Hi, I'd like an N scale (1:160) model steam locomotive for people who run German freight trains at home: a five-coupled tank engine, 0-10-0, black above and red below, with outside cylinders and valve gear. Customers watch the wheels and rods first, so that gear should visibly work as it runs. The full-size engine is 12.6 m over the buffers, with 1.25 m wheels and axles 1.56 m apart. Plan on 10,000 a year.

It runs on ordinary 9 mm two-rail track, 0 to 12 V DC, with the direction set by polarity. Starter controllers are small, so keep it under 0.3 A in normal running. Wheels follow NEM 310: 7.4 to 7.6 mm back-to-back, and flanges no deeper than 0.9 mm. It has to get round the tightest set curve, 192 mm radius, and past platforms that leave 24 mm of width. I want at least 40 g on the rails and 0.08 N of pull on the level, forwards and backwards, so that it takes a proper freight train.

Both ends need the usual N hook coupler, which couples when pushed together and lets go over a track ramp. The head has to lift at least 2 mm and come back by itself, and the coupler must take a 0.5 N tug. We test every engine before its body goes on, so it must run complete without it. Owners should get the body off with one small screwdriver to grease the works.

---

**What the scale and the track fix**

At 1:160 the engine is 78.8 mm over the buffers, on 7.8 mm treads with axles 9.75 mm apart. That makes a 39 mm wheelbase. Between wheels 7.5 mm back-to-back there is room for a frame 6 mm wide.

Pull comes from weight. At a friction of 0.2, 0.08 N needs 0.08 / (0.2 x 9.81) = 41 g with every axle driven. Driving fewer axles would need a heavier engine, so all five must work.

**Getting 39 mm of wheelbase round a 192 mm curve**

Over the wheelbase the curve bows by 39² / (8 x 192) = 0.99 mm. The flanges have 0.5 mm of total clearance in the gauge, so axles fixed sideways would bind. Flangeless middle wheels would pass, but they would show and need another tyre.

Instead the wheelsets slide. The first, third and fifth have 0.3 mm each way between hub and frame. Pads on the frame hold the second and fourth to 0.1 mm. Ends and middle can then differ by 0.6 + 0.5 = 1.1 mm.

One coupling rod over all five pins would have to bend with the curve. Two rods a side, meeting on the third axle's pin, can each tilt instead.

**A motor that leaves the cab door open**

A flat can motor of 12 x 10 x 15 mm, 12 V and about 1 W, fits only at the cab end. Laid level over the gears, its top would stand at about 23 mm, measured from the flange bottoms, and it would fill the cab doorway, which runs from 17.1 to 22 mm. Tilted 18 degrees, it slopes down into the bunker, and the can's top falls from 18.9 to 17.6 mm across the doorway. The 0.8 mm suppressor board lies on top of the can, so only the upper part of the opening stays clear.

A single-start worm turns a 28-tooth wheel. Its 14-tooth pinion drives the rear one of two 25-tooth idlers, which link 16-tooth gears on the three middle axles. The reduction is 28 x 16 / 14 = 32:1. Equal gears meshing directly between neighbouring axles would turn them opposite ways, hence the idlers.

Gearing the fifth axle too would need an idler where the motor lies, so the coupling rods turn both end axles. Their 1.35 mm eyes on 1.2 mm pins let an end axle lag by 0.15 / 1.9 rad, or 4.5 degrees, with one side on dead centre, and up to about 6 degrees in between. That play keeps rods and gears from fighting over the middle axles.

**Current past the axles**

Solid metal wheels would short the rails through the axle. Each wheel is therefore a plated brass tyre on a red nylon centre, pressed 0.08 mm tight. Five phosphor bronze wipers a side press on the tyres' backs. The fourth axle carries rubber bands for grip, which leaves four collecting tyres a side. A small board on the motor, with two chokes and a capacitor, damps brush noise.

**Rods and valve gear in 24 mm**

The cranks are 1.9 mm long and set 90 degrees apart, so one side pulls while the other is on dead centre. The crosshead travels 3.8 mm. Its piston rod stays at least 1.0 mm inside the cylinder at one end of travel and stops 0.4 mm short of the bore's end at the other.

The links are 0.3 mm nickel silver, stacked in layers, and the cylinders, in line with the crossheads, make the engine 21.5 mm wide. Links of 0.5 mm would push the cylinders out by 1.1 mm a side and use up nearly all the width.

The return crank must keep its angle, so its pin is square at both ends. One end is gripped by crush ribs in the wheel and the other is staked over the crank. A moving radius rod would need more pivots in the same layers. I make it one stamping with the slide bar, standing still as in mid gear.

If one wheel drags until it takes all the motor's running torque, at most 0.68 mN·m (1 W at 14,000 rpm, with no loss in the motor) becomes about 9 mN·m at the axle, at an assumed 40 % efficiency. That puts roughly 5 N on one rod. A dead stall will put more on it, which is to be tested.

**Weight, and running without the body**

Frame and ballast are zinc. Aluminium would lose about 60 % of their mass. The ballast fills boiler and tanks and also does the clamping: its single screw holds down the cylinder block and the valve gear bracket, and its pegs lock the rear trim. Had these parts hung on the body, the engine couldn't be tested bare. The body then needs only one screw under the smokebox and a catch at the rear.

**Couplers**

Each acetal coupler has a T-shaped tail in a frame pocket, which the keeper plate closes. A coil spring seats it. A pivot screw would add a piece and allow only one of the two motions; the T both lifts and swings.

**Making 10,000 a year**

- Frame and ballast are die cast, with draft and with slots open downward. The frame is then drilled, tapped and painted.
- The body is one ABS moulding with four slides. Most of its tank and cab walls are about 1 mm and its side detail is in low relief.
- Red trim, beam and keeper are moulded in coloured nylon. Cylinders, bracket and couplers are acetal.
- Tyres and worm are turned from brass bar.
- Links are stamped and coined from one sheet thickness.
- Axles, pins and rivets are cold headed. The hollow rivets are annealed before flaring.
- Motor, rubber bands and screws are bought.

**Order of assembly**

1. Pin the gears into the frame.
2. Press up the wheelsets in a jig that sets crank angle, gear phase and back-to-back, and lay them in.
3. Add couplers, then the keeper with its wipers.
4. Fit the coupling rods, then each side's valve gear, riveted on the bench.
5. Fit bracket and cylinder block, then motor, board and leads.
6. Add beam, trim and buffers, and screw down the ballast. Test.
7. Lower the dressed body and drive its screw.

**Check against the brief**

- Scale length: met, 78.6 mm over the buffers.
- Width: met on straight track, 21.5 mm over the cylinders. On the tightest curve the running board's rear corner, 9.95 mm from the centre line, swings out by (37.1² - 19.5²) / (2 x 192) = 2.6 mm, and the frame sits about 0.5 mm further out on its sliding axles. It reaches about 13 mm where the platform leaves 12: missed. Bunker, running board, rear trim and cylinders must come in, unless the buyer has no platforms on such curves.
- Wheels: met, 7.5 mm back-to-back with 0.6 mm flanges.
- 192 mm curve: met on paper, 1.1 mm against 0.99. The margin is thin, so test it with the rods on.
- Weight: met by estimate, 46 g; weigh the first engines.
- Pull: 0.046 x 9.81 x 0.2 = 0.090 N either way, not counting the rubber. To be tested.
- Current: 1 W / 12 V = 0.08 A. To be tested on the chosen motor. Being a DC motor, it reverses with the polarity.
- Coupler lift: met, 8 mm x sin 20° = 2.7 mm at the hook, with a spring return.
- 0.5 N tug: met. The hook's arm is the weakest section: 0.5 N acts 1.85 mm from its middle, which gives about 4 MPa; acetal yields at about 60.
- Coupling with other makers' wagons, and release over a ramp: to be tested. The head's height isn't yet checked against NEM 356. On the tightest curve the engine stands 33.8 / 192 rad, or 10 degrees, askew at the rear pivot. Whether a swing of 12 is enough with a wagon on has to be worked out.
- Visible gear: met except for the radius rod and valve spindle, which stand still. The buyer has yet to be asked about that; to move, they need pivots of their own.
- Running bare, and one screwdriver: met. No working part hangs on the body, and one screw and the catch free it. Grease reaches the worm from above and the axle gears through the keeper's windows.

Weak spots still open:

- At 12 V the engine does π x 7.8 x 437 / 60 = 179 mm/s, a scale 103 km/h. That is fast for freight; a slower motor would cure it.
- The keeper clears the rail by 0.8 mm and the uncoupling pins by 0.4 mm, so rough track may catch them. Try it, and raise whichever touches.
- There is no clutch, and a dead jam at full voltage may overload the pinion's teeth. Work them out at stall torque before release; if they fail, the pinion needs a stronger material.
- The rivets flare to 1.7 times their tail diameter, near the limit; inspect the first ones for splits, and flare them less if any show.
- The board is only glued to the motor, its chokes and capacitor aren't in the model yet, and radio noise is still to be measured.
- The body's catch shows through its window in the back of the bunker, and should be painted black.

design.py (build123d, millimetres) builds the pieces and their assembly, and ends with product, the parts list, where each made piece names the folder of its shop programs. Its other words: bodies: what moves as one, the first standing still; joins: how the copies of a body hold; joints: a tree, each at 0 in the pose drawn; stops: copies that meet at the end of a range; loops: pins that close a linkage; couples: gears, screws, belts and cables; rolls: how it runs on the floor; springs: their two ends; cables: drawn only; order: each copy with the way it comes from, and how far; show: about six seconds of the product at work; along: threaded on before the wire is fixed; yearly: how many are made in a year; spec: the ratings, loads, sizes and flows of such a product. Part 1 of 3:

FILE: design.py
"""N scale 0-10-0 tank locomotive. The chimney end points to -x; x = 0 is the driving axle."""
from functools import cache
from math import acos, atan2, cos, degrees, hypot, pi, radians, sin, sqrt, tan
from random import Random

from build123d import *


CUT = Mode.SUBTRACT
SIDES = (-1, 1)  # the right-hand side, +y, repeats the left
DRAFT = 1
PRESS = 0.03  # a pressed shaft is so much over its hole, and is knurled besides
GAP = 0.05  # between pieces that lie side by side
VESTIGE = 0.5  # room for what is left of a gate

# Wheelsets: back-to-back, width and flanges to NEM 310 for 9 mm gauge
AXLE_PITCH = 9.75
AXLES = [i * AXLE_PITCH for i in range(-2, 3)]
FLANGE_R, TREAD_R, CENTRE_R, RIM_R, HUB_R = 4.5, 3.9, 3.4, 2.95, 1.25
AXLE_Z = FLANGE_R
WHEEL_BACK, TYRE_W, FLANGE_W = 3.75, 2.1, 0.5  # back-to-back 7.5
LIP_R, LIP_T, TIGHT = 3, 0.3, 0.08  # a nylon centre is pressed so tight into its tyre, against a lip at the back
BAND_R, BAND_Z, BAND_W, BAND_T = 3.72, 0.7, 1.1, 0.2  # groove and rubber band of the fourth wheels
SPOKES, SPOKE_W = 14, 0.35
WEIGHT, DRIVER_WEIGHT = (2.4, 20), (1.8, 6)  # inner edges of the balance weights: distance from the axle, and radius
BOSS_H, HUB_BACK = 2.3, 0.45  # from the tyre's back; the hubs leave 0.3 of side play each way
GUIDED, GUIDE_PAD = AXLES[1::2], 0.2  # pads on the chassis leave the second and fourth axles 0.1
AXLE_D, SEAT_D = 1.5, 1.2
CRANK, CRANK_ANGLE, QUARTER = 1.9, -62, 90
PIN_SHANK, PIN_DEEP, PIN_D, PIN_HEAD, PIN_SQUARE, STAKE_H = 0.8, 1.8, 1.2, 2, 0.8, 0.15
RIB_W, RIB_TIGHT = 0.3, 0.1  # the driving pin has no knurl: four crush ribs in its hole grip it so tight

# Rods and valve gear: each layer's inner face from the centre plane
SHEET, FLUTE, ROD_EDGE = 0.3, 0.1, 0.48
BOSS_Y = WHEEL_BACK + BOSS_H
FRONT_ROD_Y, REAR_ROD_Y, WASHER_Y, CON_ROD_Y, BAR_Y, LEVER_Y, CROSSHEAD_Y = 6.1, 6.45, 6.8, 7.25, 7.8, 8.2, 8.6
SPACER_D, SPACER_T, WRIST_SLEEVE_D = 1.5, 0.4, 1.2  # spacers, washer and sleeve keep each layer in its plane
ECCENTRIC_Y = LEVER_Y + SHEET + SPACER_T + GAP
EYE_D = 1.35  # loose on the crankpins, since gears link the same axles
CON_ROD, ECCENTRIC_ROD, LINK, RETURN_CRANK, RETURN_ANGLE = 17, 9.4, 2.9, 2.3, 167
BAR_Z, BAR_H, BAR_END, BAR_SLOT = 5.95, 1.3, -11.5, (-21, -13.4)  # the bar has a web each side of its slot
LEVER_TOP, LINK_PIVOT, UNION_PIN = (-21.5, 8.1), (-9.85, 9), (-3.8, -1.25)
LEVER_SLOT = (4.65, 5.7)
PISTON_ROD, ROD_W, TANG = 10, 0.65, 2.2
TAB_X, TAB_W = -12.4, 1  # the slide bar's upright ends in a tab that is pressed into the bracket
RIVET_TAIL, RIVET_BORE, RIVET_D, RIVET_HEAD, RIVET_SET, SET_H = 0.5, 0.3, 0.7, 1.3, 0.85, 0.15
HEAD_H, TALL_HEAD_H = 0.4, 0.5  # low between the layers; the eccentric rod's rivets stand outermost
TAIL_HOLE, PIVOT_HOLE = RIVET_TAIL + 0.02, RIVET_D + 0.1

# Gear train, 32:1, in plastic-safe grease
MODULE, BACKLASH, FACE, WHEEL_FACE = 0.3, 0.1, 1.2, 1
GEAR_PRESS = 0.01  # strains the acetal by 0.7 %, which it bears for good; the axle's knurl carries the torque
AXLE_TEETH, IDLER_TEETH, PINION_TEETH, WHEEL_TEETH = 16, 25, 14, 28
SPUR_Y, GEAR_SLOT, GEAR_PIN_D, GEAR_PIN_L, GEAR_BORE = 0.7, (-1, 2.22), 1.2, 5.6, 1.35
GATE_R, WELL_D = 1.7, 0.9  # idlers and worm gear are gated in a well beside the hub
PINION_ANGLE, TILT = 39, 18
WORM_D, WORM_L, WORM_OUT, LEAD = 3.6, 3.2, 6.4, pi * MODULE
MOTOR_D, MOTOR_H, MOTOR_L, SHAFT_D, NOSE_D, MOTOR_HOLES, TAG_Y, LUG_T = 12, 10, 15, 1.5, 4, 4.5, 4.2, 0.9  # an N20 can
MOTOR_SCREW, LUG_HOLE, CRADLE_D = 1.6, 1.8, NOSE_D + 0.04  # the nose's cradle and the can's bed set the worm's mesh
BOARD_L, BOARD_W, BOARD_T, BOARD_AT, PADS = 13, 7, 0.8, 8.2, (4.9, 1.9)

# Chassis and keeper
MIDDLE, END = 1.1, 35  # midway between the buffer beams, and from there to their faces
FRONT, REAR = MIDDLE - END, MIDDLE + END
FRAME_Y, FRAME_Z, NOSE_Z, DECK_Z, TOWER_Z, STEP_X, TOWER_X = 3, 3.7, 8, 9.5, 13.6, -13.6, 6.8
KEEPER_Y, KEEPER_Z, KEEPER_END_Z, KEEPER_X, SCREW_SEAT_Z = 2.9, 1.4, 1.9, 25.3, 2.8
KEEPER_SCREWS, BODY_SCREW_X = (-16, 23.3), -26.8
BALLAST_SCREW_X, BALLAST_SEAT_Z, FOOT_X = -23.15, 12.8, (-24.8, -21.5)  # the ballast is screwed down on cylinder block, bracket and trim
TAPPED = (*KEEPER_SCREWS, BALLAST_SCREW_X)
PEG_D, PEG_HOLE = 1.1, 1.2
BEAM_PEG_X, BRACKET_PEGS, TRIM_PEG = -30.9, [(-20, 0, NOSE_Z), (-11, -1.9, DECK_Z)], (8, 6)
LEDGE_Y, LEDGE_Z, TONGUE_Y, TONGUE_L = 2.2, 7.05, (2.35, 4), 1.1  # the trim's tongues slide under the chassis's ledges
STUDS, STUD_D, STUD_Z, STUD_HEAD = [end * x for end in SIDES for x in (7.5, 21.5)], 0.6, 2.9, (1.15, 0.3)
STRIP_T, STRIP_END, SPINE_W, WIPER_Z, WIPER_W, WIPER_ROOT, WIPER_L, WIPER_BEND_R = 0.1, 25, 1.2, 1.7, 0.6, -3, 6.1, 1
WIPER_FREE = 4.3  # the wipers are bent so many degrees further than they sit, to follow the side play
BRAKES, BRAKE_Y = [x + AXLE_PITCH / 2 for x in AXLES[:-1]], (4.6, 5.5)
AIR_TANKS, AIR_TANK_D, AIR_TANK_Z, AIR_TANK_Y = (30.6, 33.7), 2.9, 3.5, 7.6

PIVOT_OUT, TRUNNION_D, TRUNNION_Y, SHANK_Y, LIFT, SWING = 32.7, 1, 1.7, 0.6, 20, 12
PIVOT_Z = FRAME_Z + TRUNNION_D / 2
TRUNNION_PLAY = 0.12  # between the keeper and the roof of the T's slot
TAIL_X, TAIL_H = 0.3, 2.3  # face and height of the tail
SPRING_D, SPRING_WIRE, SPRING_L, SPRING_FREE, SPRING_UP = 1.8, 0.12, 2, 3, 1.3
BEAM_T, BEAM_Z, BUFFER_Y, BUFFER_Z = 0.9, 5.9, 5.5, 7.45
FRAME_END = END - BEAM_T - GAP
SLEEVE_D, SLEEVE_L = 1.9, 3.3  # a full wall round the buffer's stem
BUFFER_D, BUFFER_STEM, BUFFER_DEEP, BUFFER_NECK = 2.5, 0.7, 2, 0.4

# Cylinders and red trim
CYLINDER_X, CYLINDER_R, CHEST_R = (-29.6, -24.1), 2, 1.3
CYLINDER_Y = CROSSHEAD_Y + SHEET / 2
FORK_X, FORK_Y = -21.7, 2  # the cylinder block reaches under the ballast with a fork
BOARD_Z, FLOOR_Z = 9, 10.3  # undersides of the front running board and of the tanks
BOARD_TOP = 10  # the front running board is a full wall thick
SADDLE_X, SADDLE_Y = (-22.6, -21.6), (4.9, 5.7)
TRIM_Y, BRACKET_X = (9, 9.8), (-13.7, -4.3)
BRACKET_GATE_Y, BRACKET_GATE_W, BEAM_GATE_W = -3, 2, 1.2  # on the rear edges of bracket and front beam
LADDER_X, RUNGS, TOOL_BOX_X = (24.3, 27.6), (3.7, 5.8, 8), 27.8
STILE = 0.65  # ladders, uprights and brake hangers are stout enough to fill
CATCH_X, CATCH_Z, CATCH_Y = 34.85, 18.6, 1.2

# Body
WALL = 0.9
BOILER_Z, BOILER_R, SMOKEBOX_R, SMOKEBOX_X, SKIRT_Y, SKIRT_Z, CROWN_Z = 16.1, 5.2, 5.9, (-31, -21.4), 4.7, 11.9, 20.4
BODY_Y, TANK_X, TANK_Z, CAB_X, CAB_Z, BUNKER_X = 9.7, -13.1, 17.1, (14.4, 31.3), 21.7, 37.1
COAL_X, COAL_Y, COAL_Z = 36.1, 7.2, 24.6
ROOM_Y = BODY_Y - WALL
CHIMNEY_X, DOME_X, SANDBOXES, WHISTLE_X = -28.1, -12, (-18.1, 8.65), 5.4
BANDS = (-16.6, -2.4, 4.3, 6.3, 10.5)
WINDOWS, WINDOW_W, WINDOW_Z = (17.5, 21.2), 2.6, (17.7, 20.6)  # pillars and lintel are a full wall wide
DOORWAY_X, DOORWAY_RISE, SPECTACLE_Y = (23.6, 27.7), 0.3, (5.7, 8)
NOTCH_X, NOTCH_Z = (-13.3, -6.1), (11.35, 12.3)  # its sill is a full wall thick
VENT_X, VENT_Y, FLAPS = (15.1, 31.9), 3, [(15.3, 16.2), (18.1, 20.3), (22.2, 25), (26.5, 31)]
DOOR_X = (24.1, 27.3)
SEAM_X, SEAM_PITCH, RIVET_PITCH = -9.2, 4.17, 0.75
TANK_FRONT_Z, SLOPE_X = 16.3, -5  # the tanks' tops slope down toward the front
COVERS, PLUGS = [(8.2, 33, 1.5), (13.2, 34, 1.4)], [(-14.9, 0, 1.1), (-13.9, -10, 0.7), (7, 26, 0.45), (9.4, 34, 0.45), (11, 34, 0.45), (12, 22, 0.45), (5.1, 19, 0.45)]  # x, degrees, diameter
CLIPS = [(-11.8, (17.95, 19.7)), (-8.8, (17.15, 18.2)), (1.5, (19.65, 21))]  # x and heights of the pipe clips
FITTING_PEG, PEG_HEAD, BALLAST_X = 0.9, (1.4, 0.3), (-4.8, 12.8)
BELL_X, PREHEATER_FEET, VALVE_X, PUMP_AT, LAMP_X = -24.2, (-4.5, 2.1), 12.5, (-19.4, 6.6), -32.6
FEED_X, DRAIN_X = (-8.5, -7.6), (-3.5, 2.9)
PIPES = [  # diameter; x and degrees up the boiler's side at each corner
    (0.5, [(FEED_X[0], 84), (FEED_X[0], 42), (-17.2, 30), (-17.2, -22)]),
    (0.5, [(FEED_X[1], 84), (FEED_X[1], 31), (-16, 20), (-16, -22)]),
    (0.42, [(DRAIN_X[0], 68), (DRAIN_X[0], 18), (-14.2, 12)]),
    (0.42, [(DRAIN_X[1], 68), (DRAIN_X[1], 18), (4, 17)]),
    (0.28, [(-15.5, 48), (14.6, 48)]),
    (0.32, [(-10.5, 62), (14.6, 62)]),
    (0.4, [(-20.9, -20), (-20.9, 52), (-14, 56)]),
]
SMOKEBOX_PIPES = [(0.45, [(-28.5, 60), (-21.5, 60)]), (0.3, [(-30.3, 7), (-22.3, 7), (-22.3, 52)]), (0.35, [(-30, -9), (-21.8, -9), (-21.8, 50)])]


def polar(start, length, angle):
    return start[0] + length * cos(radians(angle)), start[1] + length * sin(radians(angle))


def bearing(a, b):
    return degrees(atan2(b[1] - a[1], b[0] - a[0]))


def knee(a, from_a, b, from_b):
    """The joint of two links from a and b, to the right of the line from a to b."""
    span = hypot(b[0] - a[0], b[1] - a[1])
    return polar(a, from_a, bearing(a, b) - degrees(acos((from_a**2 + span**2 - from_b**2) / (2 * from_a * span))))


IDLER_Z = AXLE_Z + sqrt((MODULE * (AXLE_TEETH + IDLER_TEETH) / 2) ** 2 - (AXLE_PITCH / 2) ** 2)
IDLERS = [(side * AXLE_PITCH / 2, IDLER_Z) for side in SIDES]
WORM_GEAR = polar(IDLERS[1], MODULE * (IDLER_TEETH + PINION_TEETH) / 2, PINION_ANGLE)
MOTOR_FACE = polar(polar(WORM_GEAR, (MODULE * WHEEL_TEETH + WORM_D) / 2, 90 - TILT), WORM_OUT, -TILT)
WIPER_ANGLE = degrees(atan2(WHEEL_BACK - KEEPER_Y - STRIP_T, WIPER_L))


def by_motor(back, up):
    """x and z of a point so far behind the motor's face and above its shaft."""
    return polar(polar(MOTOR_FACE, back, -TILT), up, 90 - TILT)


def span(size):
    return sorted(size) if isinstance(size, (tuple, list)) else (-size, size)


def block(x, y, z, draft=0, mode=Mode.ADD):
    """A block between two values on each axis (one value: so far each way), narrowing upward by its draft."""
    (x0, x1), (y0, y1), (z0, z1) = span(x), span(y), span(z)
    with BuildSketch(Plane.XY.offset(z0)) as plan:
        with Locations(((x0 + x1) / 2, (y0 + y1) / 2)):
            Rectangle(x1 - x0, y1 - y0)
    return extrude(plan.sketch, z1 - z0, taper=draft, mode=mode)


def across(outline, y, draft=0, mode=Mode.ADD):
    """A side outline, extruded between two values of y, or with draft each way from the centre plane."""
    y0, y1 = span(y)
    with BuildSketch(Plane.XZ.offset(-(y0 + y1) / 2)) as side:
        Polygon(*outline, align=None)
    return extrude(side.sketch, (y1 - y0) / 2, both=True, taper=draft, mode=mode)


def panel(x, z, y, radius=0):
    """A side rectangle, extruded with draft so far each way from the centre plane."""
    with BuildSketch(Plane.XZ) as side:
        with Locations((sum(x) / 2, sum(z) / 2)):
            Rectangle(x[1] - x[0], z[1] - z[0])
        if radius:
            fillet(side.vertices(), radius)
    return extrude(side.sketch, y, both=True, taper=DRAFT)


def both_sides(left):
    return [left, left.mirror(Plane.XZ)]


def turned(profile, at=(0, 0, 0), axis=(0, 0, 1), mode=Mode.ADD):
    """A revolved profile of (radius, height), or (radius, height, fillet), about an axis through a point."""
    with BuildSketch(Plane.XZ) as half:
        Polygon(*[p[:2] for p in profile], align=None)
        for p in profile:
            if len(p) == 3:
                fillet(half.vertices().sort_by_distance((*p[:2], 0))[0], p[2])
    return add(Plane(at, z_dir=axis).location * Solid.revolve(half.sketch.face(), 360, Axis.Z), mode=mode)


def rod(start, end, d, mode=Mode.ADD):
    way = Vector(end) - Vector(start)
    return add(Solid.make_cylinder(d / 2, way.length, Plane(start, z_dir=way)), mode=mode)


def peg(at, d, length, way=-1):
    """An upright peg with a lead-in."""
    turned([(0, 0), (d / 2, 0), (d / 2, length - 0.15), (d / 2 - 0.1, length), (0, length)], at, (0, 0, way))


def flatted(x, y, z, d):
    """An upright pin with a flat toward the rear."""
    with BuildSketch(Plane((x, y, z[0]))) as plan:
        Circle(d / 2)
        with Locations((0.85 * d, 0)):
            Rectangle(d, d, mode=CUT)
    return extrude(plan.sketch, z[1] - z[0])


def pipe(corners, d, bend=0.6, toward=(0, 1, 0)):
    """A round pipe through corners."""
    with BuildLine() as line:
        FilletPolyline(*corners, radius=bend) if len(corners) > 2 else Line(*corners)
    path = Wire(line.edges())
    start = Plane(path @ 0, x_dir=toward, z_dir=path % 0)
    return add(Solid.sweep(Face(Wire.make_circle(d / 2, start)), path))


def rivet_heads(spots, way, r=0.17):
    with Locations(*[Plane(at, z_dir=way) for at in spots]):
        Cone(r, r - 0.07, 0.12, align=(Align.CENTER, Align.CENTER, Align.MIN))


def on_boiler(corners, r):
    """Corners (x, degrees up the left side) on a boiler of radius r, with more between them where they go round it."""
    spots = [corners[0]]
    for (x0, a0), (x1, a1) in zip(corners, corners[1:]):
        steps = 1 + int(abs(a1 - a0) / 24)
        spots += [(x0 + (x1 - x0) * i / steps, a0 + (a1 - a0) * i / steps) for i in range(1, steps + 1)]
    return [Vector(x, *polar((0, BOILER_Z), r, 180 - angle)) for x, angle in spots]


# ---------------------------------------------------------------- body and fittings

@cache
def body_room():
    """The hollow under the body, with the holes for pegs and screw."""
    with BuildPart() as room:
        block((SMOKEBOX_X[0] + WALL, CAB_X[0] + 2), SKIRT_Y - WALL, (BOARD_Z, CROWN_Z), DRAFT)
        fillet(room.edges().filter_by(Axis.X).group_by(Axis.Z)[-1], 3.5)
        block((-29.4, -24.9), 5.9, (BOARD_Z, 13.4), DRAFT)
        block((TANK_X + 1.1, 0), ROOM_Y - 1, (FLOOR_Z, 15.1), DRAFT)
        block((-5, BUNKER_X - 1.1), ROOM_Y, (FLOOR_Z, 16), DRAFT)
        block((CAB_X[0] + 1.05, CAB_X[1] - 1), ROOM_Y, (FLOOR_Z, CAB_Z), DRAFT)
        block((CAB_X[1] - 2, COAL_X - 1), COAL_Y - 1, (FLOOR_Z, CAB_Z - 1.2), DRAFT)
        block((CAB_X[1] + 1.1, COAL_X - 1.3), 4.4, (CAB_Z - 2, COAL_Z - 1.1), DRAFT)
        turned([(0, 18), (1.9, 18), (1.75, 25, 1.1), (0, 25)], (DOME_X, 0, 0))
        for x in SANDBOXES:
            block((x - 0.9, x + 0.9), 1.7, (18, 22.4), DRAFT)
        for x in (BELL_X, *PREHEATER_FEET, WHISTLE_X, VALVE_X):
            flatted(x, 0, (CROWN_Z - 1, CROWN_Z + 2), FITTING_PEG)
        for x, y in (PUMP_AT, (LAMP_X, BUFFER_Y)):
            for side in SIDES:
                flatted(x, side * y, (BOARD_Z, BOARD_TOP + 0.02), FITTING_PEG)
        for side in SIDES:
            block((SADDLE_X[0] - 0.1, SADDLE_X[1] + 0.1), (side * 3, side * (SADDLE_Y[1] + 0.1)), (BOARD_Z, BOARD_TOP + 0.05))
        block((AXLES[0] - 2.1, AXLES[0] + 2.1), SKIRT_Y, (BOARD_Z, BOARD_TOP + 0.15))  # room for the first flanges
        turned([(0, BOARD_Z), (1.7, BOARD_Z), (1.85, CROWN_Z + 1), (0, CROWN_Z + 1)], (BODY_SCREW_X, 0, 0), mode=CUT)
        rod((BODY_SCREW_X, 0, BOARD_Z), (BODY_SCREW_X, 0, BOARD_Z + 4.5), 1.3)
    return room.part


def body_pipes():
    """Pipes and handrails, half sunk in the left side of the boiler."""
    with BuildPart() as pipes:
        for x, z in CLIPS:
            block((x - 0.2, x + 0.2), (-SMOKEBOX_R, 0), z)
        rod((TANK_X, 0, BOILER_Z), (CAB_X[0], 0, BOILER_Z), 2 * BOILER_R + 0.75, Mode.INTERSECT)
        for runs, r in ((PIPES, BOILER_R), (SMOKEBOX_PIPES, SMOKEBOX_R)):
            for d, corners in runs:
                path = on_boiler(corners, r + 0.04)
                inward = Vector(path[0].X, 0, BOILER_Z) - path[0]
                way = (path[1] - path[0]).normalized()
                pipe(path, d, 0.8, inward - way * inward.dot(way))
                for a, b in zip(path, path[1:]):  # filled in behind, where the slide can't reach
                    if abs(b.X - a.X) > 2 and a.Z > BOILER_Z + 2:
                        end, up = (b - a).normalized() * 0.5, Vector(0, 0, d / 2 + 0.01)
                        add(Solid.extrude(Face(Wire.make_polygon([a + end, b - end, b - end + up, a + end + up])), Vector(0, 0.7, 0)))
    return pipes.part

def body_relief():
    """What stands out of the left side: valves, rails, frames, steps and rivets."""
    face = -BODY_Y
    with BuildPart() as relief:
        for x, angle, d in COVERS + PLUGS:  # bolted washout covers; clack valves and studs
            y, z = polar((0, BOILER_Z), BOILER_R, 180 - angle)
            seat = Plane((x, y, z), z_dir=(0, y, z - BOILER_Z))
            turned([(0, -0.3), (d / 2, -0.3), (d / 2 - 0.08, 0.15), (d / 6, 0.17), (0, 0.25)], seat.origin, seat.z_dir)
            if (x, angle, d) in COVERS:
                rivet_heads([seat.from_local_coords((*polar((0, 0), d / 2 - 0.26, 45 * i), 0.12)) for i in range(8)], (0, -1, 0.3), 0.13)
        rivet_heads([(-23.6, *polar((0, BOILER_Z), SMOKEBOX_R - 0.02, 180 - angle)) for angle in (18, 26)], (0, -1, 0.4))
        rivet_heads([(SMOKEBOX_X[0] - 0.07, *polar((0, BOILER_Z), 5.15, 180 - angle)) for angle in (-72, -40, 0, 40, 72)], (-1, 0, 0), 0.28)  # dogs of the smokebox door
        turned([(0, 0), (0.7, 0), (0.65, 1), (0.3, 1.05), (0.25, 1.4), (0, 1.4)], (DOME_X, -2.2, 21.4), (0, -1, 0))  # valve on the dome, with its handwheel
        rivet_heads([(x, -3.19, z) for x, z in (polar((DOME_X, 21.4), 0.48, 60 * i) for i in range(6))], (0, -1, 0))
        turned([(0, -0.1), (0.2, -0.1), (0.15, 0.35), (0, 0.35)], (COAL_X, -5.5, 21.2), (1, 0, 0))  # tool hook on the bunker
        turned([(0, 0), (0.7, 0), (0.65, 2.6), (0.35, 2.65), (0.3, 3), (0, 3)], (-23.5, -4.3, 10.5), (0, -1, 0))
        for z in (13.4, 18.6):  # hinges of the smokebox door
            block((SMOKEBOX_X[0] - 1, SMOKEBOX_X[0] + 0.2), (-4.2, 0), (z - 0.2, z + 0.2))
        with BuildSketch(Plane.XZ.offset(6.8)):
            with Locations((-26.6, 13.1)):
                Ellipse(0.7, 0.3)
        extrude(amount=0.25)
        with BuildSketch(Plane.XZ.offset(BODY_Y - 0.1)):  # window frames and beading
            with Locations(*[(x, sum(WINDOW_Z) / 2) for x in WINDOWS]):
                RectangleRounded(WINDOW_W + 0.9, WINDOW_Z[1] - WINDOW_Z[0] + 0.9, 0.3)
                Rectangle(WINDOW_W + 0.35, WINDOW_Z[1] - WINDOW_Z[0] + 0.35, mode=CUT)
            for x0, x1, z in ((CAB_X[0] + 0.3, DOORWAY_X[0], 16.95), (DOORWAY_X[1], BUNKER_X - 0.3, 16.75)):
                with Locations(((x0 + x1) / 2, z)):
                    Rectangle(x1 - x0, 0.3)
            Polygon((31, 12.25), (35, 12.25), (36.8, 12.7), (36.8, 13), (35, 12.55), (31, 12.55), align=None)  # rail on the bunker
            with Locations(*[(x, 14.3) for x in DOOR_X]):  # door handrails
                SlotOverall(5.2, 0.3, rotation=90)
            with Locations((30.4, 15.1)):
                SlotOverall(2.6, 0.3, rotation=90)
            with Locations((12.7, 15.6), (10.7, 13.5), (25.1, 15.5), (32.5, 13.6), (34.2, 15.3)):  # steps and door handle
                SlotOverall(1.3, 0.3)
        extrude(amount=0.35)
        block((DOOR_X[0] + 0.4, DOOR_X[1] - 0.4), (face - 0.08, face + 0.1), (11.6, 15.1))  # door panel
        seams = [SEAM_X + i * SEAM_PITCH for i in range(7)] + [16.4, 23.3, 28.3]
        heads = [(x, 12 + i * RIVET_PITCH) for x in seams for i in range(6) if x > NOTCH_X[1] or i]
        heads += [(NOTCH_X[1] + 0.6 + i * RIVET_PITCH, 11.2) for i in range(55)]
        heads += [(SEAM_X + i * RIVET_PITCH, NOTCH_Z[1] + 0.3) for i in range(-4, 5)]
        heads += [(28.3, 17.6 + i * RIVET_PITCH) for i in range(5)] + [(29.7, z) for z in (19.3, 20.3)]
        top_row = [TANK_X + 0.6 + i * RIVET_PITCH for i in range(36)]
        heads += [(x, TANK_Z - 0.45 - (TANK_Z - TANK_FRONT_Z) * max(0, (SLOPE_X - x) / (SLOPE_X - TANK_X))) for x in top_row]
        rivet_heads([(x, face + 0.02, z) for x, z in heads], (0, -1, 0))
    return relief.part


def body_openings():
    """Cab windows, doorway and the recess over the valve gear, in the left wall."""
    wall = (-BODY_Y - 1, -ROOM_Y + 0.4)
    with BuildPart() as openings:
        for x in WINDOWS:
            block((x - WINDOW_W / 2, x + WINDOW_W / 2), wall, WINDOW_Z)
        block(DOORWAY_X, wall, (TANK_Z, CAB_Z + 1))
        block((DOOR_X[0] - 0.1, DOOR_X[0] + 0.4), wall, (TANK_Z, 18), mode=CUT)  # top of the door's post
        block(NOTCH_X, (wall[0], WALL - BODY_Y), NOTCH_Z)
    return openings.part


def spectacles():
    """The cab's front windows, open upward to the roof."""
    with BuildPart() as notches:
        for side in SIDES:
            block((CAB_X[0] - 0.5, CAB_X[0] + 1.5), [side * y for y in SPECTACLE_Y], (18.8, CAB_Z + 1))
    return notches.part


CHIMNEY_BORE = [(0, 24.2), (0.4, 24.2), (0.46, 27.1), (1.15, 27.8), (1.17, 28.5), (0, 28.5)]


def body_boiler():
    """Smokebox and barrel, with chimney, dome and sandboxes."""
    along = dict(at=(0, 0, BOILER_Z), axis=(1, 0, 0))
    nose, throat = SMOKEBOX_X
    bands = [p for x in BANDS for p in ((BOILER_R, x - 0.25), (BOILER_R + 0.08, x - 0.22), (BOILER_R + 0.08, x + 0.22), (BOILER_R, x + 0.25))]
    with BuildPart() as boiler:
        turned([(0, nose - 1.7), (2.4, nose - 1.55, 8), (4.6, nose - 0.8), (4.8, nose - 0.15), (SMOKEBOX_R, nose, 0.4), (SMOKEBOX_R, throat - 0.05),
                (BOILER_R, throat), *bands, (BOILER_R, CAB_X[0] + 0.5), (0, CAB_X[0] + 0.5)], **along)
        turned([(0, nose - 2.1), (0.35, nose - 2.05), (0.45, nose - 1.4), (0, nose - 1.4)], **along)  # door dart
        block((throat - 1, TANK_X + 1), SKIRT_Y, (SKIRT_Z, 15))
        turned([(0, 21), (1.75, 21), (1.7, 22.1), (1.4, 22.5), (1.35, 23.1), (1.47, 23.3), (1.35, 23.5), (1.38, 26), (1.52, 26.2), (1.4, 26.4),
                (1.43, 27.5), (1.6, 27.75), (1.55, 27.9), (0, 27.9)], (CHIMNEY_X, 0, 0))
        turned(CHIMNEY_BORE, (CHIMNEY_X, 0, 0), mode=CUT)
        turned([(0, 19.5), (3.05, 19.5), (3, 21.2), (2.8, 21.7), (2.8, 26, 2), (0, 26)], (DOME_X, 0, 0))
        panel((FEED_X[0] - 0.4, FEED_X[1] + 0.4), (CROWN_Z + 0.3, BOILER_Z + BOILER_R + 0.35), 0.8)  # feed valve
        for x in SANDBOXES:
            panel((x - 1.9, x + 1.9), (19.4, 23.3), 2.7, 0.3)
            panel((x - 2.1, x + 2.1), (19.4, 21.15), 2.95, 0.5)  # plinth
            panel((x - 1.3, x + 1.3), (23, 23.5), 1.5)  # lid
            block((x - 1.5, x + 1.5), 2.9, (22.1, 22.4))  # grab rail
    return boiler.part


def body_front():
    """Saddle, steam pipe casings and the front running board."""
    nose, throat = SMOKEBOX_X
    with BuildPart() as front:
        panel((nose + 0.2, throat - 0.1), (8, 15), SKIRT_Y + 0.1)
        panel((-30.6, -23.7), (8, 14.6), 6.9)
        panel((-30.05, -24.25), (8, 11.2), 8.6, 0.6)
        panel((FRONT - 0.1, -13.9), (8, BOARD_TOP + 0.1), 8)
        block(40, 11, (7, BOARD_Z), mode=CUT)
    return front.part


def body_bunker():
    """The coal space with its boards and its load."""
    lumps = Random(1)
    with BuildPart() as bunker:
        with BuildSketch(Plane.YZ.offset(CAB_X[1])):
            Polygon((0, 16), (COAL_Y, 16), (COAL_Y, 21.9), (COAL_Y + 0.15, 21.95), (COAL_Y - 0.7, 23.2), (COAL_Y - 1, 23.3), (COAL_Y - 0.9, 23.5),
                    (COAL_Y - 1.7, COAL_Z), (0, COAL_Z), align=None)
            mirror(about=Plane.YZ)
        extrude(amount=COAL_X - CAB_X[1])
        coal = []
        for row in range(4):
            for y in range(-4, 5 - row % 2):
                at = Pos(CAB_X[1] + 0.85 + 1.03 * row, 1.15 * (y + row % 2 / 2) + lumps.uniform(-0.15, 0.15), COAL_Z)
                foot = at * Face(Wire.make_polygon([(*polar((0, 0), 0.8, 72 * k), 0) for k in range(5)])).rotate(Axis.Z, lumps.uniform(0, 72))
                coal.append(Solid.extrude_taper(foot, (0, 0, lumps.uniform(0.25, 0.5) + 0.25 * (row in (1, 2))), 30))
        add(coal)
    return bunker.part


@cache
def make_body():
    with BuildPart() as body:
        across([(TANK_X, 9.9), (BUNKER_X, 9.9), (BUNKER_X, 15.9), (38.5, 16.6), (38.5, TANK_Z), (CAB_X[1], TANK_Z), (CAB_X[1], CAB_Z + 0.3),
                (CAB_X[0], CAB_Z + 0.3), (CAB_X[0], TANK_Z), (SLOPE_X, TANK_Z), (TANK_X, TANK_FRONT_Z)], BODY_Y, DRAFT)  # tanks, cab and bunker
        with BuildSketch(Plane.YZ.offset(TANK_X)):  # edge of the running board, sloped so that it fills
            with Locations((0, FLOOR_Z)):
                Polygon((0, 0), (BODY_Y + 0.25, 0), (BODY_Y + 0.25, 0.35), (BODY_Y - 0.1, 0.7), (0, 0.7), align=None)
            mirror(about=Plane.YZ)
        extrude(amount=BUNKER_X - TANK_X)
        block(40, 11, (9, FLOOR_Z), mode=CUT)
        block(40, 11, (CAB_Z, 23), mode=CUT)
        block((CAB_X[1] - 0.1, CAB_X[1] + 0.1), COAL_Y, (16, CAB_Z))
        for side in SIDES:  # rear lamps
            turned([(0, 0), (0.95, 0), (0.95, 2.5), (0.7, 2.8), (0, 2.9)], (REAR + 0.1, side * BUFFER_Y, FLOOR_Z), (1, 0, 0))
            block((REAR + 0.1, 38.4), (side * (BUFFER_Y - 0.7), side * (BUFFER_Y + 0.7)), (8.7, 9.8))
        add([body_boiler(), body_front(), body_bunker()])
        block((CATCH_X - 0.5, COAL_X + 1), CATCH_Y + 0.2, (CATCH_Z - 0.2, CATCH_Z + 1.5), mode=CUT)  # window for the catch
        add(both_sides(body_pipes()))
        add(both_sides(body_relief()))
        add([body_room(), *both_sides(body_openings()), spectacles()], mode=CUT)
    return body.part


def make_roof():
    """Origin: on the cab's top edge."""
    front, rear, eaves = CAB_X[0] - 0.1, CAB_X[1] - GAP, BODY_Y + 0.1
    with BuildPart() as roof:
        with BuildSketch(Plane.YZ.offset(front)):
            with BuildLine():
                edge = Polyline((-eaves, 0.3), (-eaves, 0), (eaves, 0), (eaves, 0.3))
                ThreePointArc(edge @ 1, (0, 3.8), edge @ 0)
            make_face()
            with Locations((-8, 1.5), (8, 1.5)):  # rain strips
                Circle(0.17)
        extrude(amount=rear - front)
        block((front, rear), 11, (0, 6), DRAFT / 2, Mode.INTERSECT)
        for side in SIDES:
            block(DOORWAY_X, (side * 9.1, side * 11), (0, 2), mode=CUT)  # the doorway reaches into the eaves
            with BuildSketch(Plane.YZ.offset(front + 0.1)) as visor:  # over the front window; solid, so that it fills
                with Locations((side * sum(SPECTACLE_Y) / 2, -0.7)):
                    Circle(1.5)
                split(bisect_by=Plane.ZX)
            extrude(visor.sketch, -1.2)
        block(DOORWAY_X, 11, (0, DOORWAY_RISE), mode=CUT)
        block((VENT_X[0], rear - 0.1), VENT_Y, (3, 4))
        with BuildSketch(Plane.YZ.offset(VENT_X[0])):  # raised vent
            Polygon((-VENT_Y, 3.6), (VENT_Y, 3.6), (VENT_Y, 4.45), (0, 4.75), (-VENT_Y, 4.45), align=None)
        extrude(amount=VENT_X[1] - VENT_X[0])
        for x in FLAPS:
            for side in SIDES:
                block(x, (side * (VENT_Y - 0.15), side * VENT_Y), (3.7, 4.15), mode=CUT)
        for x in (CAB_X[0] + 1.35, CAB_X[1] - 2.1):  # lips that stand in the cab
            block((x, x + 0.8), ROOM_Y - 0.3, (-0.35, 0.1))
        with BuildSketch(Plane.YZ.offset(CAB_X[0] + 2.15)):
            with BuildLine():
                edge = Polyline((-8.3, 0.3), (-8.4, -0.1), (8.4, -0.1), (8.3, 0.3))
                ThreePointArc(edge @ 1, (0, 2.9), edge @ 0)
            make_face()
        extrude(amount=CAB_X[1] - CAB_X[0] - 4.25, mode=CUT)
    return roof.part


def make_glazing():
    """Side and front panes in one, cemented to the cab's walls."""
    bottom, top = TANK_Z + 0.2, CAB_Z - 0.4
    inset = (bottom - FLOOR_Z) * tan(radians(DRAFT)) + 0.02
    front, y = CAB_X[0] + 1.05 + inset, ROOM_Y - inset
    with BuildPart() as glazing:
        block((front, DOORWAY_X[0] - 0.1), y, (bottom, top), DRAFT)
        block((front + 0.9, DOORWAY_X[1]), y - 0.9, (bottom, top), DRAFT, CUT)
    return glazing.part


def fitting_peg(x=0, length=WALL):
    """Its flat sets the fitting straight. Pumps' and lamps' pegs are pared flush under the running board once cemented."""
    flatted(x, 0, (-length, 0.1), FITTING_PEG - 0.08)


def staked_peg(staked, x=0):
    """The slender fittings are of tough black nylon, unpainted; their pegs are melted over inside the boiler."""
    grip, (head_d, head_h) = WALL + GAP, PEG_HEAD
    fitting_peg(x, grip if staked else grip + 1.1 * head_h * (head_d / (FITTING_PEG - 0.08)) ** 2)
    if staked:
        rod((x, 0, -grip), (x, 0, -grip - head_h), head_d)


def make_preheater(staked=True):
    """Origin: on the boiler's crown, over the driving axle."""
    with BuildPart() as drum:
        bands = [p for x in (-5.5, -0.5, 3.4) for p in ((1.4, x - 0.2), (1.52, x - 0.12), (1.52, x + 0.12), (1.4, x + 0.2))]
        turned([(0, -6.6), (1.4, -6.5, 0.3), *bands, (1.4, 4.4, 0.5), (0, 4.6)], (0, 0, 2.05), (1, 0, 0))
        for x in PREHEATER_FEET:
            rod((x, 0, 0), (x, 0, 1), 1.1)
            staked_peg(staked, x)
        for x, z in zip(FEED_X, (2.8, 1.1)):
            pipe([(-6.2, 0, z), (x, 0, z), (x, 0, 0.37)], 0.6)  # stout enough to fill
        with BuildSketch(Plane.XY.offset(0.02)):
            with Locations(*[(x, 0) for x in DRAIN_X]):
                SlotOverall(3.4, 0.6, rotation=90)
        extrude(amount=2.3)
        rod((-0.5, 0, 3), (-0.5, 0, 3.9), 0.45)
    return drum.part


def make_bell():
    with BuildPart() as bell:
        turned([(0, 0), (1, 0), (0.95, 0.25), (0.6, 0.35), (0.6, 0.8), (1.35, 0.85), (1.3, 1.05), (1, 1.3), (0.9, 3, 0.7), (0.17, 3), (0.17, 3.4), (0, 3.4)])
        block((-1.5, 0), 0.35, (0.1, 0.7))
        turned([(0, 0.2), (0.52, 0.2), (0.52, 1.6), (0.6, 1.65), (0.6, 2), (0.25, 2.1), (0.25, 2.35), (0, 2.35)], (0, 0, 1.02), (-1, 0, 0))  # generator
        fitting_peg()
    return bell.part


def make_whistle(staked=True):
    with BuildPart() as whistle:
        turned([(0, 0), (0.6, 0), (0.6, 0.15), (0.32, 0.5), (0.38, 0.7), (0.38, 1.8), (0.17, 2), (0.15, 2.4), (0, 2.4)])
        staked_peg(staked)
    return whistle.part


def make_safety_valve(staked=True):
    with BuildPart() as valve:
        across([(-1.2, 0), (1.2, 0), (1.1, 1.4), (0.9, 1.6), (-0.9, 1.6), (-1.1, 1.4)], 0.7)
        for x in (-0.52, 0.52):
            rod((x, 0, 1), (x, 0, 4.3), 0.65)
        rod((-1.6, 0, 2.9), (1.7, 0, 2.9), 0.5)  # lever and its weight
        turned([(0, -0.4), (0.42, -0.4, 0.3), (0.42, 0.4, 0.3), (0, 0.4)], (-1.6, 0, 2.9), (1, 0, 0))
        staked_peg(staked)
    return valve.part


def make_pump():
    with BuildPart() as pump:
        ribs = [p for z in (3.3, 3.9, 4.5, 5.1) for p in ((0.72, z - 0.18), (0.9, z), (0.72, z + 0.18))]
        turned([(0, 0), (1, 0), (1, 0.5), (0.8, 0.6), (0.8, 1.6), (1.05, 1.7), (1.05, 2.1), (0.6, 2.2), (0.6, 2.9), *ribs, (0.75, 5.5), (1, 5.6), (1, 6), (0.45, 6.1), (0.45, 6.9), (0, 7)])
        turned([(0, 0.2), (0.75, 0.2), (0.75, 2), (0.5, 2.1), (0.5, 2.6), (0.7, 2.7), (0.62, 3.1), (0.62, 5.9), (0.3, 6.2), (0.3, 6.6), (0, 6.6)], (1.5, 0, 0))
        block((0, 1.5), 0.45, (0.3, 5.8))
        pipe([(1.5, 0, 1.4), (3.3, 0, 1.4), (3.3, 0, 0.05)], 0.5)
        fitting_peg()
    return pump.part


def make_lamp():
    with BuildPart() as lamp:
        turned([(0, -0.6), (1, -0.6), (1, 1.6), (0.75, 1.9), (0, 2.05)], (0, 0, 1.35), (-1, 0, 0))
        block((-1.1, 0.65), 0.7, (0, 1))
        turned([(0, 2), (0.4, 2), (0.4, 3.1, 0.15), (0, 3.1)], (0.15, 0, 0))
        fitting_peg()
    return lamp.part


def ballast_hollows():
    with BuildPart() as hollows:
        block((BALLAST_SCREW_X + 3, 5), 2.5, (FLOOR_Z, 15.2), 2)
        fillet(hollows.faces().sort_by(Axis.Z)[-1].edges(), 0.6)
        block((FOOT_X[1], TANK_X + 1), 5, (FLOOR_Z, SKIRT_Z + 0.1), 2)
        block((4, 14), FRAME_Y + 0.15, (FLOOR_Z, TANK_Z - 1.4), 2)
        turned([(0, BOARD_Z), (1, BOARD_Z), (0.9, BALLAST_SEAT_Z), (0, BALLAST_SEAT_Z)], (BALLAST_SCREW_X, 0, 0))
    return hollows.part


def make_ballast():
    """Fills boiler and tanks, and straddles the gears. Its foot clamps cylinder block and bracket; its pegs keep the trim from sliding back."""
    with BuildPart() as ballast:
        block((FOOT_X[0], 4.6), SKIRT_Y - WALL - 0.22, (FLOOR_Z, CROWN_Z - 0.22), DRAFT)
        fillet(ballast.edges().filter_by(Axis.X).group_by(Axis.Z)[-1], 3.3)
        block((TANK_X + 1.4, 0), ROOM_Y - 1.22, (FLOOR_Z, 14.85), DRAFT)
        block(BALLAST_X, ROOM_Y - 0.22, (FLOOR_Z, TANK_Z - 1.4), DRAFT)
        block((FOOT_X[0] + GAP, FOOT_X[1] - GAP), FRAME_Y, (BOARD_Z, FLOOR_Z), -DRAFT)
        add(ballast_hollows(), mode=CUT)
        block((PREHEATER_FEET[0] - 1.2, 5), 1, (CROWN_Z - 0.6, CROWN_Z), -2 * DRAFT, CUT)  # room for the preheater's pegs
        with BuildSketch(Plane.XY.offset(BALLAST_SEAT_Z)):  # room for the screw's head
            with Locations((BALLAST_SCREW_X - 2, 0)):
                SlotCenterToCenter(4, 3.5)
        extrude(amount=CROWN_Z - BALLAST_SEAT_Z, taper=-2 * DRAFT, mode=CUT)
        for side in SIDES:
            peg((TRIM_PEG[0], side * TRIM_PEG[1], FLOOR_Z), PEG_D, 0.75)
    return ballast.part


# ---------------------------------------------------------------- chassis and trim

def coupler_pocket():
    """Origin as for the coupler. The spring seats the T on the two edges of the mouth, which carry the pull, and the tail's top on the wall over them: so the head stands level."""
    r, mouth, edge_y = TRUNNION_D / 2, FRAME_END - PIVOT_OUT, SHANK_Y + 0.2
    swept = lambda half, reach: half / cos(radians(SWING)) + reach * tan(radians(SWING)) + 0.02
    edge_x, tip_x, mouth_y = swept(r, edge_y), swept(r, TRUNNION_Y), swept(SHANK_Y, mouth + 0.2)
    wall = TAIL_X + edge_x - r + (TAIL_H + r) * tan(radians(DRAFT))
    with BuildPart() as pocket:
        block((-r - SPRING_L - GAP, wall), 1.25, (-r, TAIL_H + 0.2), DRAFT)
        with BuildSketch(Plane.XY.offset(-r)):
            Polygon(*both_edges([(-tip_x, LEDGE_Y + 0.1), (tip_x, LEDGE_Y + 0.1), (tip_x, TRUNNION_Y), (edge_x, edge_y)]), align=None)
        extrude(amount=TRUNNION_D + TRUNNION_PLAY)
        with BuildSketch(Plane.XY.offset(-r)):  # the mouth's roof stops the lift, and its sides the swing
            Polygon(*both_edges([(0, edge_y), (edge_x, edge_y), (mouth + 0.2, mouth_y)]), align=None)
        extrude(amount=r + r / cos(radians(LIFT)) + mouth * tan(radians(LIFT)))
        for side in SIDES:
            block((-tip_x, mouth + 0.2), (side * LEDGE_Y, side * (FRAME_Y + 0.2)), (-r, LEDGE_Z - PIVOT_Z))
    return pocket.part


def chassis_hollows():
    """All that opens downward: gear slot, axle slots and coupler pockets."""
    with BuildPart() as hollows:
        block((AXLES[1] - 3.1, WORM_GEAR[0] + 5.2), GEAR_SLOT, (FRAME_Z, TOWER_Z), DRAFT)
        for x in (AXLES[0], AXLES[-1]):  # the knurl of an axle without a gear runs free here
            block((x - 1.1, x + 1.1), GEAR_SLOT, (FRAME_Z, AXLE_Z + 1.2), DRAFT)
        with BuildSketch(Plane.XZ):
            with Locations(*[(x, AXLE_Z - 1) for x in AXLES]):
                SlotCenterToCenter(2, AXLE_D + 0.1, rotation=90)
            with Locations((0, FRAME_Z - 2)):
                Rectangle(80, 4, mode=CUT)
        extrude(amount=FRAME_Y + 2 * GUIDE_PAD, both=True)
        add([end * coupler_pocket() for end in ENDS])
    return hollows.part

def make_chassis(drilled=True):
    lug, bed = 1.6, -MOTOR_H / 2
    with BuildPart() as chassis:
        block((MIDDLE - FRAME_END, MIDDLE + FRAME_END), FRAME_Y, (FRAME_Z, TOWER_Z), DRAFT)
        tail = polar(by_motor(MOTOR_L + 0.2, bed), 3, 90 - TILT)
        across([(FRONT, NOSE_Z), (STEP_X, NOSE_Z), (STEP_X + 0.05, DECK_Z), (TOWER_X, DECK_Z), (TOWER_X + 0.2, TOWER_Z + 1), by_motor(-0.5, -1), by_motor(-0.5, bed),
                by_motor(MOTOR_L + 0.2, bed), (tail[0], NOSE_Z), (REAR, NOSE_Z), (REAR, 20), (FRONT, 20)], 4, mode=CUT)
        for x in GUIDED:
            block((x - 1.6, x + 1.6), FRAME_Y + GUIDE_PAD, (FRAME_Z, AXLE_Z + 1.5), DRAFT)
        with BuildSketch(motor_plane()):  # plate for the motor's face, with a cradle for its nose
            Polygon(*both_edges([(-lug, MOTOR_D / 2), (lug, MOTOR_D / 2), (0.3 - bed, 2.7)]), align=None)
            Circle(CRADLE_D / 2, mode=CUT)
            Polygon(*both_edges([(-lug, CRADLE_D / 2 + 0.1), (0, CRADLE_D / 2)]), align=None, mode=CUT)
        extrude(amount=LUG_T)
        add(chassis_hollows(), mode=CUT)
        for at in BRACKET_PEGS:
            peg(at, PEG_D, 0.8, 1)
        if drilled:
            for x, z in IDLERS + [WORM_GEAR]:
                rod((x, -4, z), (x, 4, z), GEAR_PIN_D, CUT)
            for x, d in (*[(x, 1.6) for x in TAPPED], (BODY_SCREW_X, 1.9), (BEAM_PEG_X, PEG_HOLE)):
                rod((x, 0, FRAME_Z), (x, 0, DECK_Z), d, CUT)
            for side in SIDES:
                rod(*[motor_plane().from_local_coords((0, side * MOTOR_HOLES, z)) for z in (0, LUG_T)], LUG_HOLE, CUT)
    return chassis.part


def make_keeper(staked=True):
    with BuildPart() as keeper:
        across([(FRONT, FRAME_Z), (FRONT, KEEPER_END_Z + 0.6), (FRONT + 2, KEEPER_END_Z), (-KEEPER_X - 0.5, KEEPER_END_Z), (-KEEPER_X, KEEPER_Z), (KEEPER_X, KEEPER_Z),
                (KEEPER_X + 0.5, KEEPER_END_Z), (REAR - 1, KEEPER_END_Z), (REAR, KEEPER_END_Z + 0.6), (REAR, FRAME_Z)], KEEPER_Y)
        block((KEEPER_X + 0.6, KEEPER_X + 1.4), KEEPER_Y, (KEEPER_Z, KEEPER_END_Z))  # guard iron
        for x in AIR_TANKS:
            r = AIR_TANK_D / 2
            turned([(0, -AIR_TANK_Y), (r, -AIR_TANK_Y + 0.3, 0.5), (r, AIR_TANK_Y - 0.3, 0.5), (0, AIR_TANK_Y)], (x, 0, AIR_TANK_Z), (0, 1, 0))
        block(40, FRAME_Y + 0.1, (FRAME_Z, 6), mode=CUT)
        block((AXLES[1] - 3.1, AXLES[4] + 1), (-2, GEAR_SLOT[1]), (KEEPER_Z + 0.8, FRAME_Z), mode=CUT)  # sump for the gears
        for x in AXLES[1:4]:  # windows under the axle gears
            block((x - 1.6, x + 1.6), (-0.3, GEAR_SLOT[1]), (0, FRAME_Z), mode=CUT)
        block((-23.9, -18.6), 2, (KEEPER_Z + 0.8, FRAME_Z), mode=CUT)
        for end in SIDES:  # pads under the coupler springs
            block([MIDDLE + end * (PIVOT_OUT - x) for x in (1.4, 2.3)], 0.9, (FRAME_Z - 0.1, PIVOT_Z + SPRING_UP - SPRING_D / 2 - 0.1))
        for x in BRAKES:
            block((x - 0.45, x + 0.45), BRAKE_Y[1], (KEEPER_Z, KEEPER_Z + 0.8))
            for side in SIDES:
                across([(x - 1.4, KEEPER_Z), (x + 1.4, KEEPER_Z), (x + 1.3, 2), (x + 0.85, 2.2), (x + 0.75, 3.3), (x + 0.42, 3.6), (x + 0.4, 5.4), (x - 0.4, 5.4), (x - 0.48, 2.2),
                        (x - 1.3, 2)], [side * y for y in BRAKE_Y])
        for x in (*KEEPER_SCREWS, BODY_SCREW_X):
            turned([(0, 0), (1.75, 0), (1.75, SCREW_SEAT_Z), (0.95, SCREW_SEAT_Z), (0.95, 4), (0, 4)], (x, 0, 0), mode=CUT)
        r, (head_d, head_h) = STUD_D / 2, STUD_HEAD
        head = [(r, STRIP_T), (head_d / 2, STRIP_T), (head_d / 2, STRIP_T + head_h)] if staked else [(r, STRIP_T + head_h * (head_d / STUD_D) ** 2)]
        for x in STUDS:  # studs, staked over the pickups
            for side in SIDES:
                turned([(0, 0), (r, 0), *head, (0, head[-1][1])], (x, side * KEEPER_Y, STUD_Z), (0, side, 0))
    return keeper.part


def buffer_sleeves(x, way):
    r, bore = SLEEVE_D / 2, BUFFER_STEM / 2
    for side in SIDES:
        turned([(0, 0), (r + 0.2, 0), (r + 0.2, 0.3), (r + 0.05, 0.4), (r, SLEEVE_L), (bore, SLEEVE_L), (bore, SLEEVE_L - BUFFER_DEEP - 0.1), (0, SLEEVE_L - BUFFER_DEEP - 0.1)],
               (x, side * BUFFER_Y, BUFFER_Z), (way, 0, 0))


def make_front_beam():
    rear = CYLINDER_X[0] - 0.1
    with BuildPart() as beam:
        block((FRONT, FRONT + BEAM_T), 7.5, (BEAM_Z, BOARD_Z))
        block((FRONT, rear), 6.2, (NOSE_Z, BOARD_Z))
        for side in SIDES:
            block((FRONT + 0.1, rear), (side * (FRAME_Y + GAP), side * 3.9), (BEAM_Z, BOARD_Z))
            across([(FRONT + 0.8, 6), (FRONT + 0.8, 3), (FRONT - 1.4, 3.2), (FRONT - 1.4, 3.6), (FRONT, 3.65), (FRONT, 5), (FRONT - 1.3, 5.1), (FRONT - 1.3, 5.5), (FRONT, 5.55), (FRONT, 6)],
                   (side * 6.3, side * 7.5))  # shunter's steps
            block((FRONT - 0.7, FRONT), (side * (BUFFER_Y - 0.4), side * (BUFFER_Y + 0.4)), (BUFFER_Z + 0.8, BOARD_Z - 0.2))  # lamp iron
        buffer_sleeves(FRONT, -1)
        peg((BEAM_PEG_X, 0, NOSE_Z), PEG_HOLE + TIGHT, 1.2)  # pressed into the chassis
    return beam.part


def make_bracket():
    front, rear = BRACKET_X
    nose, socket = CYLINDER_X[1], (TAB_W - PRESS) / 2
    with BuildPart() as bracket:
        block((nose, front), 7.1, (NOSE_Z + 0.25, BOARD_Z))
        block((nose, front), 3.2, (NOSE_Z, BOARD_Z))
        block((nose, FORK_X + 0.1), FORK_Y + GAP, (NOSE_Z, BOARD_Z), mode=CUT)
        block((front - 0.9, front), 3.2, (NOSE_Z, FLOOR_Z))
        block((front, rear), TRIM_Y[1], (DECK_Z, FLOOR_Z))
        block((-9.4, rear), (GEAR_SLOT[0] - 0.1, GEAR_SLOT[1] + 0.1), (DECK_Z, FLOOR_Z), mode=CUT)
        for side in SIDES:
            block((AXLES[0] - 2, AXLES[0] + 3.3), (side * 3.2, side * 6.25), (NOSE_Z, BOARD_Z), mode=CUT)
            block((AXLES[0] - 3.3, AXLES[0]), (side * 3.2, side * (SADDLE_Y[0] - 0.2)), (NOSE_Z, BOARD_Z), mode=CUT)  # room for the first wheels
            block(SADDLE_X, [side * y for y in SADDLE_Y], (BOARD_Z, 11.3))  # end of the smokebox saddle
            block((TAB_X + 1.3, rear - 0.8), (side * 7.2, side * 10), (DECK_Z, FLOOR_Z), mode=CUT)
            block((TAB_X - socket, TAB_X + socket), (side * BAR_Y, side * (BAR_Y + SHEET)), (DECK_Z, FLOOR_Z), mode=CUT)  # grips the slide bar's tab
            across([(front, 9.6), (front, 7.1), (-11, 7.1), (-10, 7.45), (rear, 7.45), (rear, 9.6), (rear - 0.7, 9.6), (rear - 0.7, 8.6), (rear - 1, 8.3), (-5.7, 8.3),
                    (-5.7, 8.9), (-6, 9.8), (-6.6, 9.8), (-6.5, 8.9), (-7.4, 8.3), (-9.4, 8.3), (-9.4, 9.1), (-9.85, 9.4), (-10.3, 9.1), (-10.3, 8.3),
                    (front + 1, 8.3), (front + 0.7, 8.6), (front + 0.7, 9.6)], [side * y for y in TRIM_Y])  # link bearer with the reversing arm
        for x, y, z in BRACKET_PEGS:
            rod((x, y, z), (x, y, z + 1), PEG_HOLE, CUT)
    return bracket.part
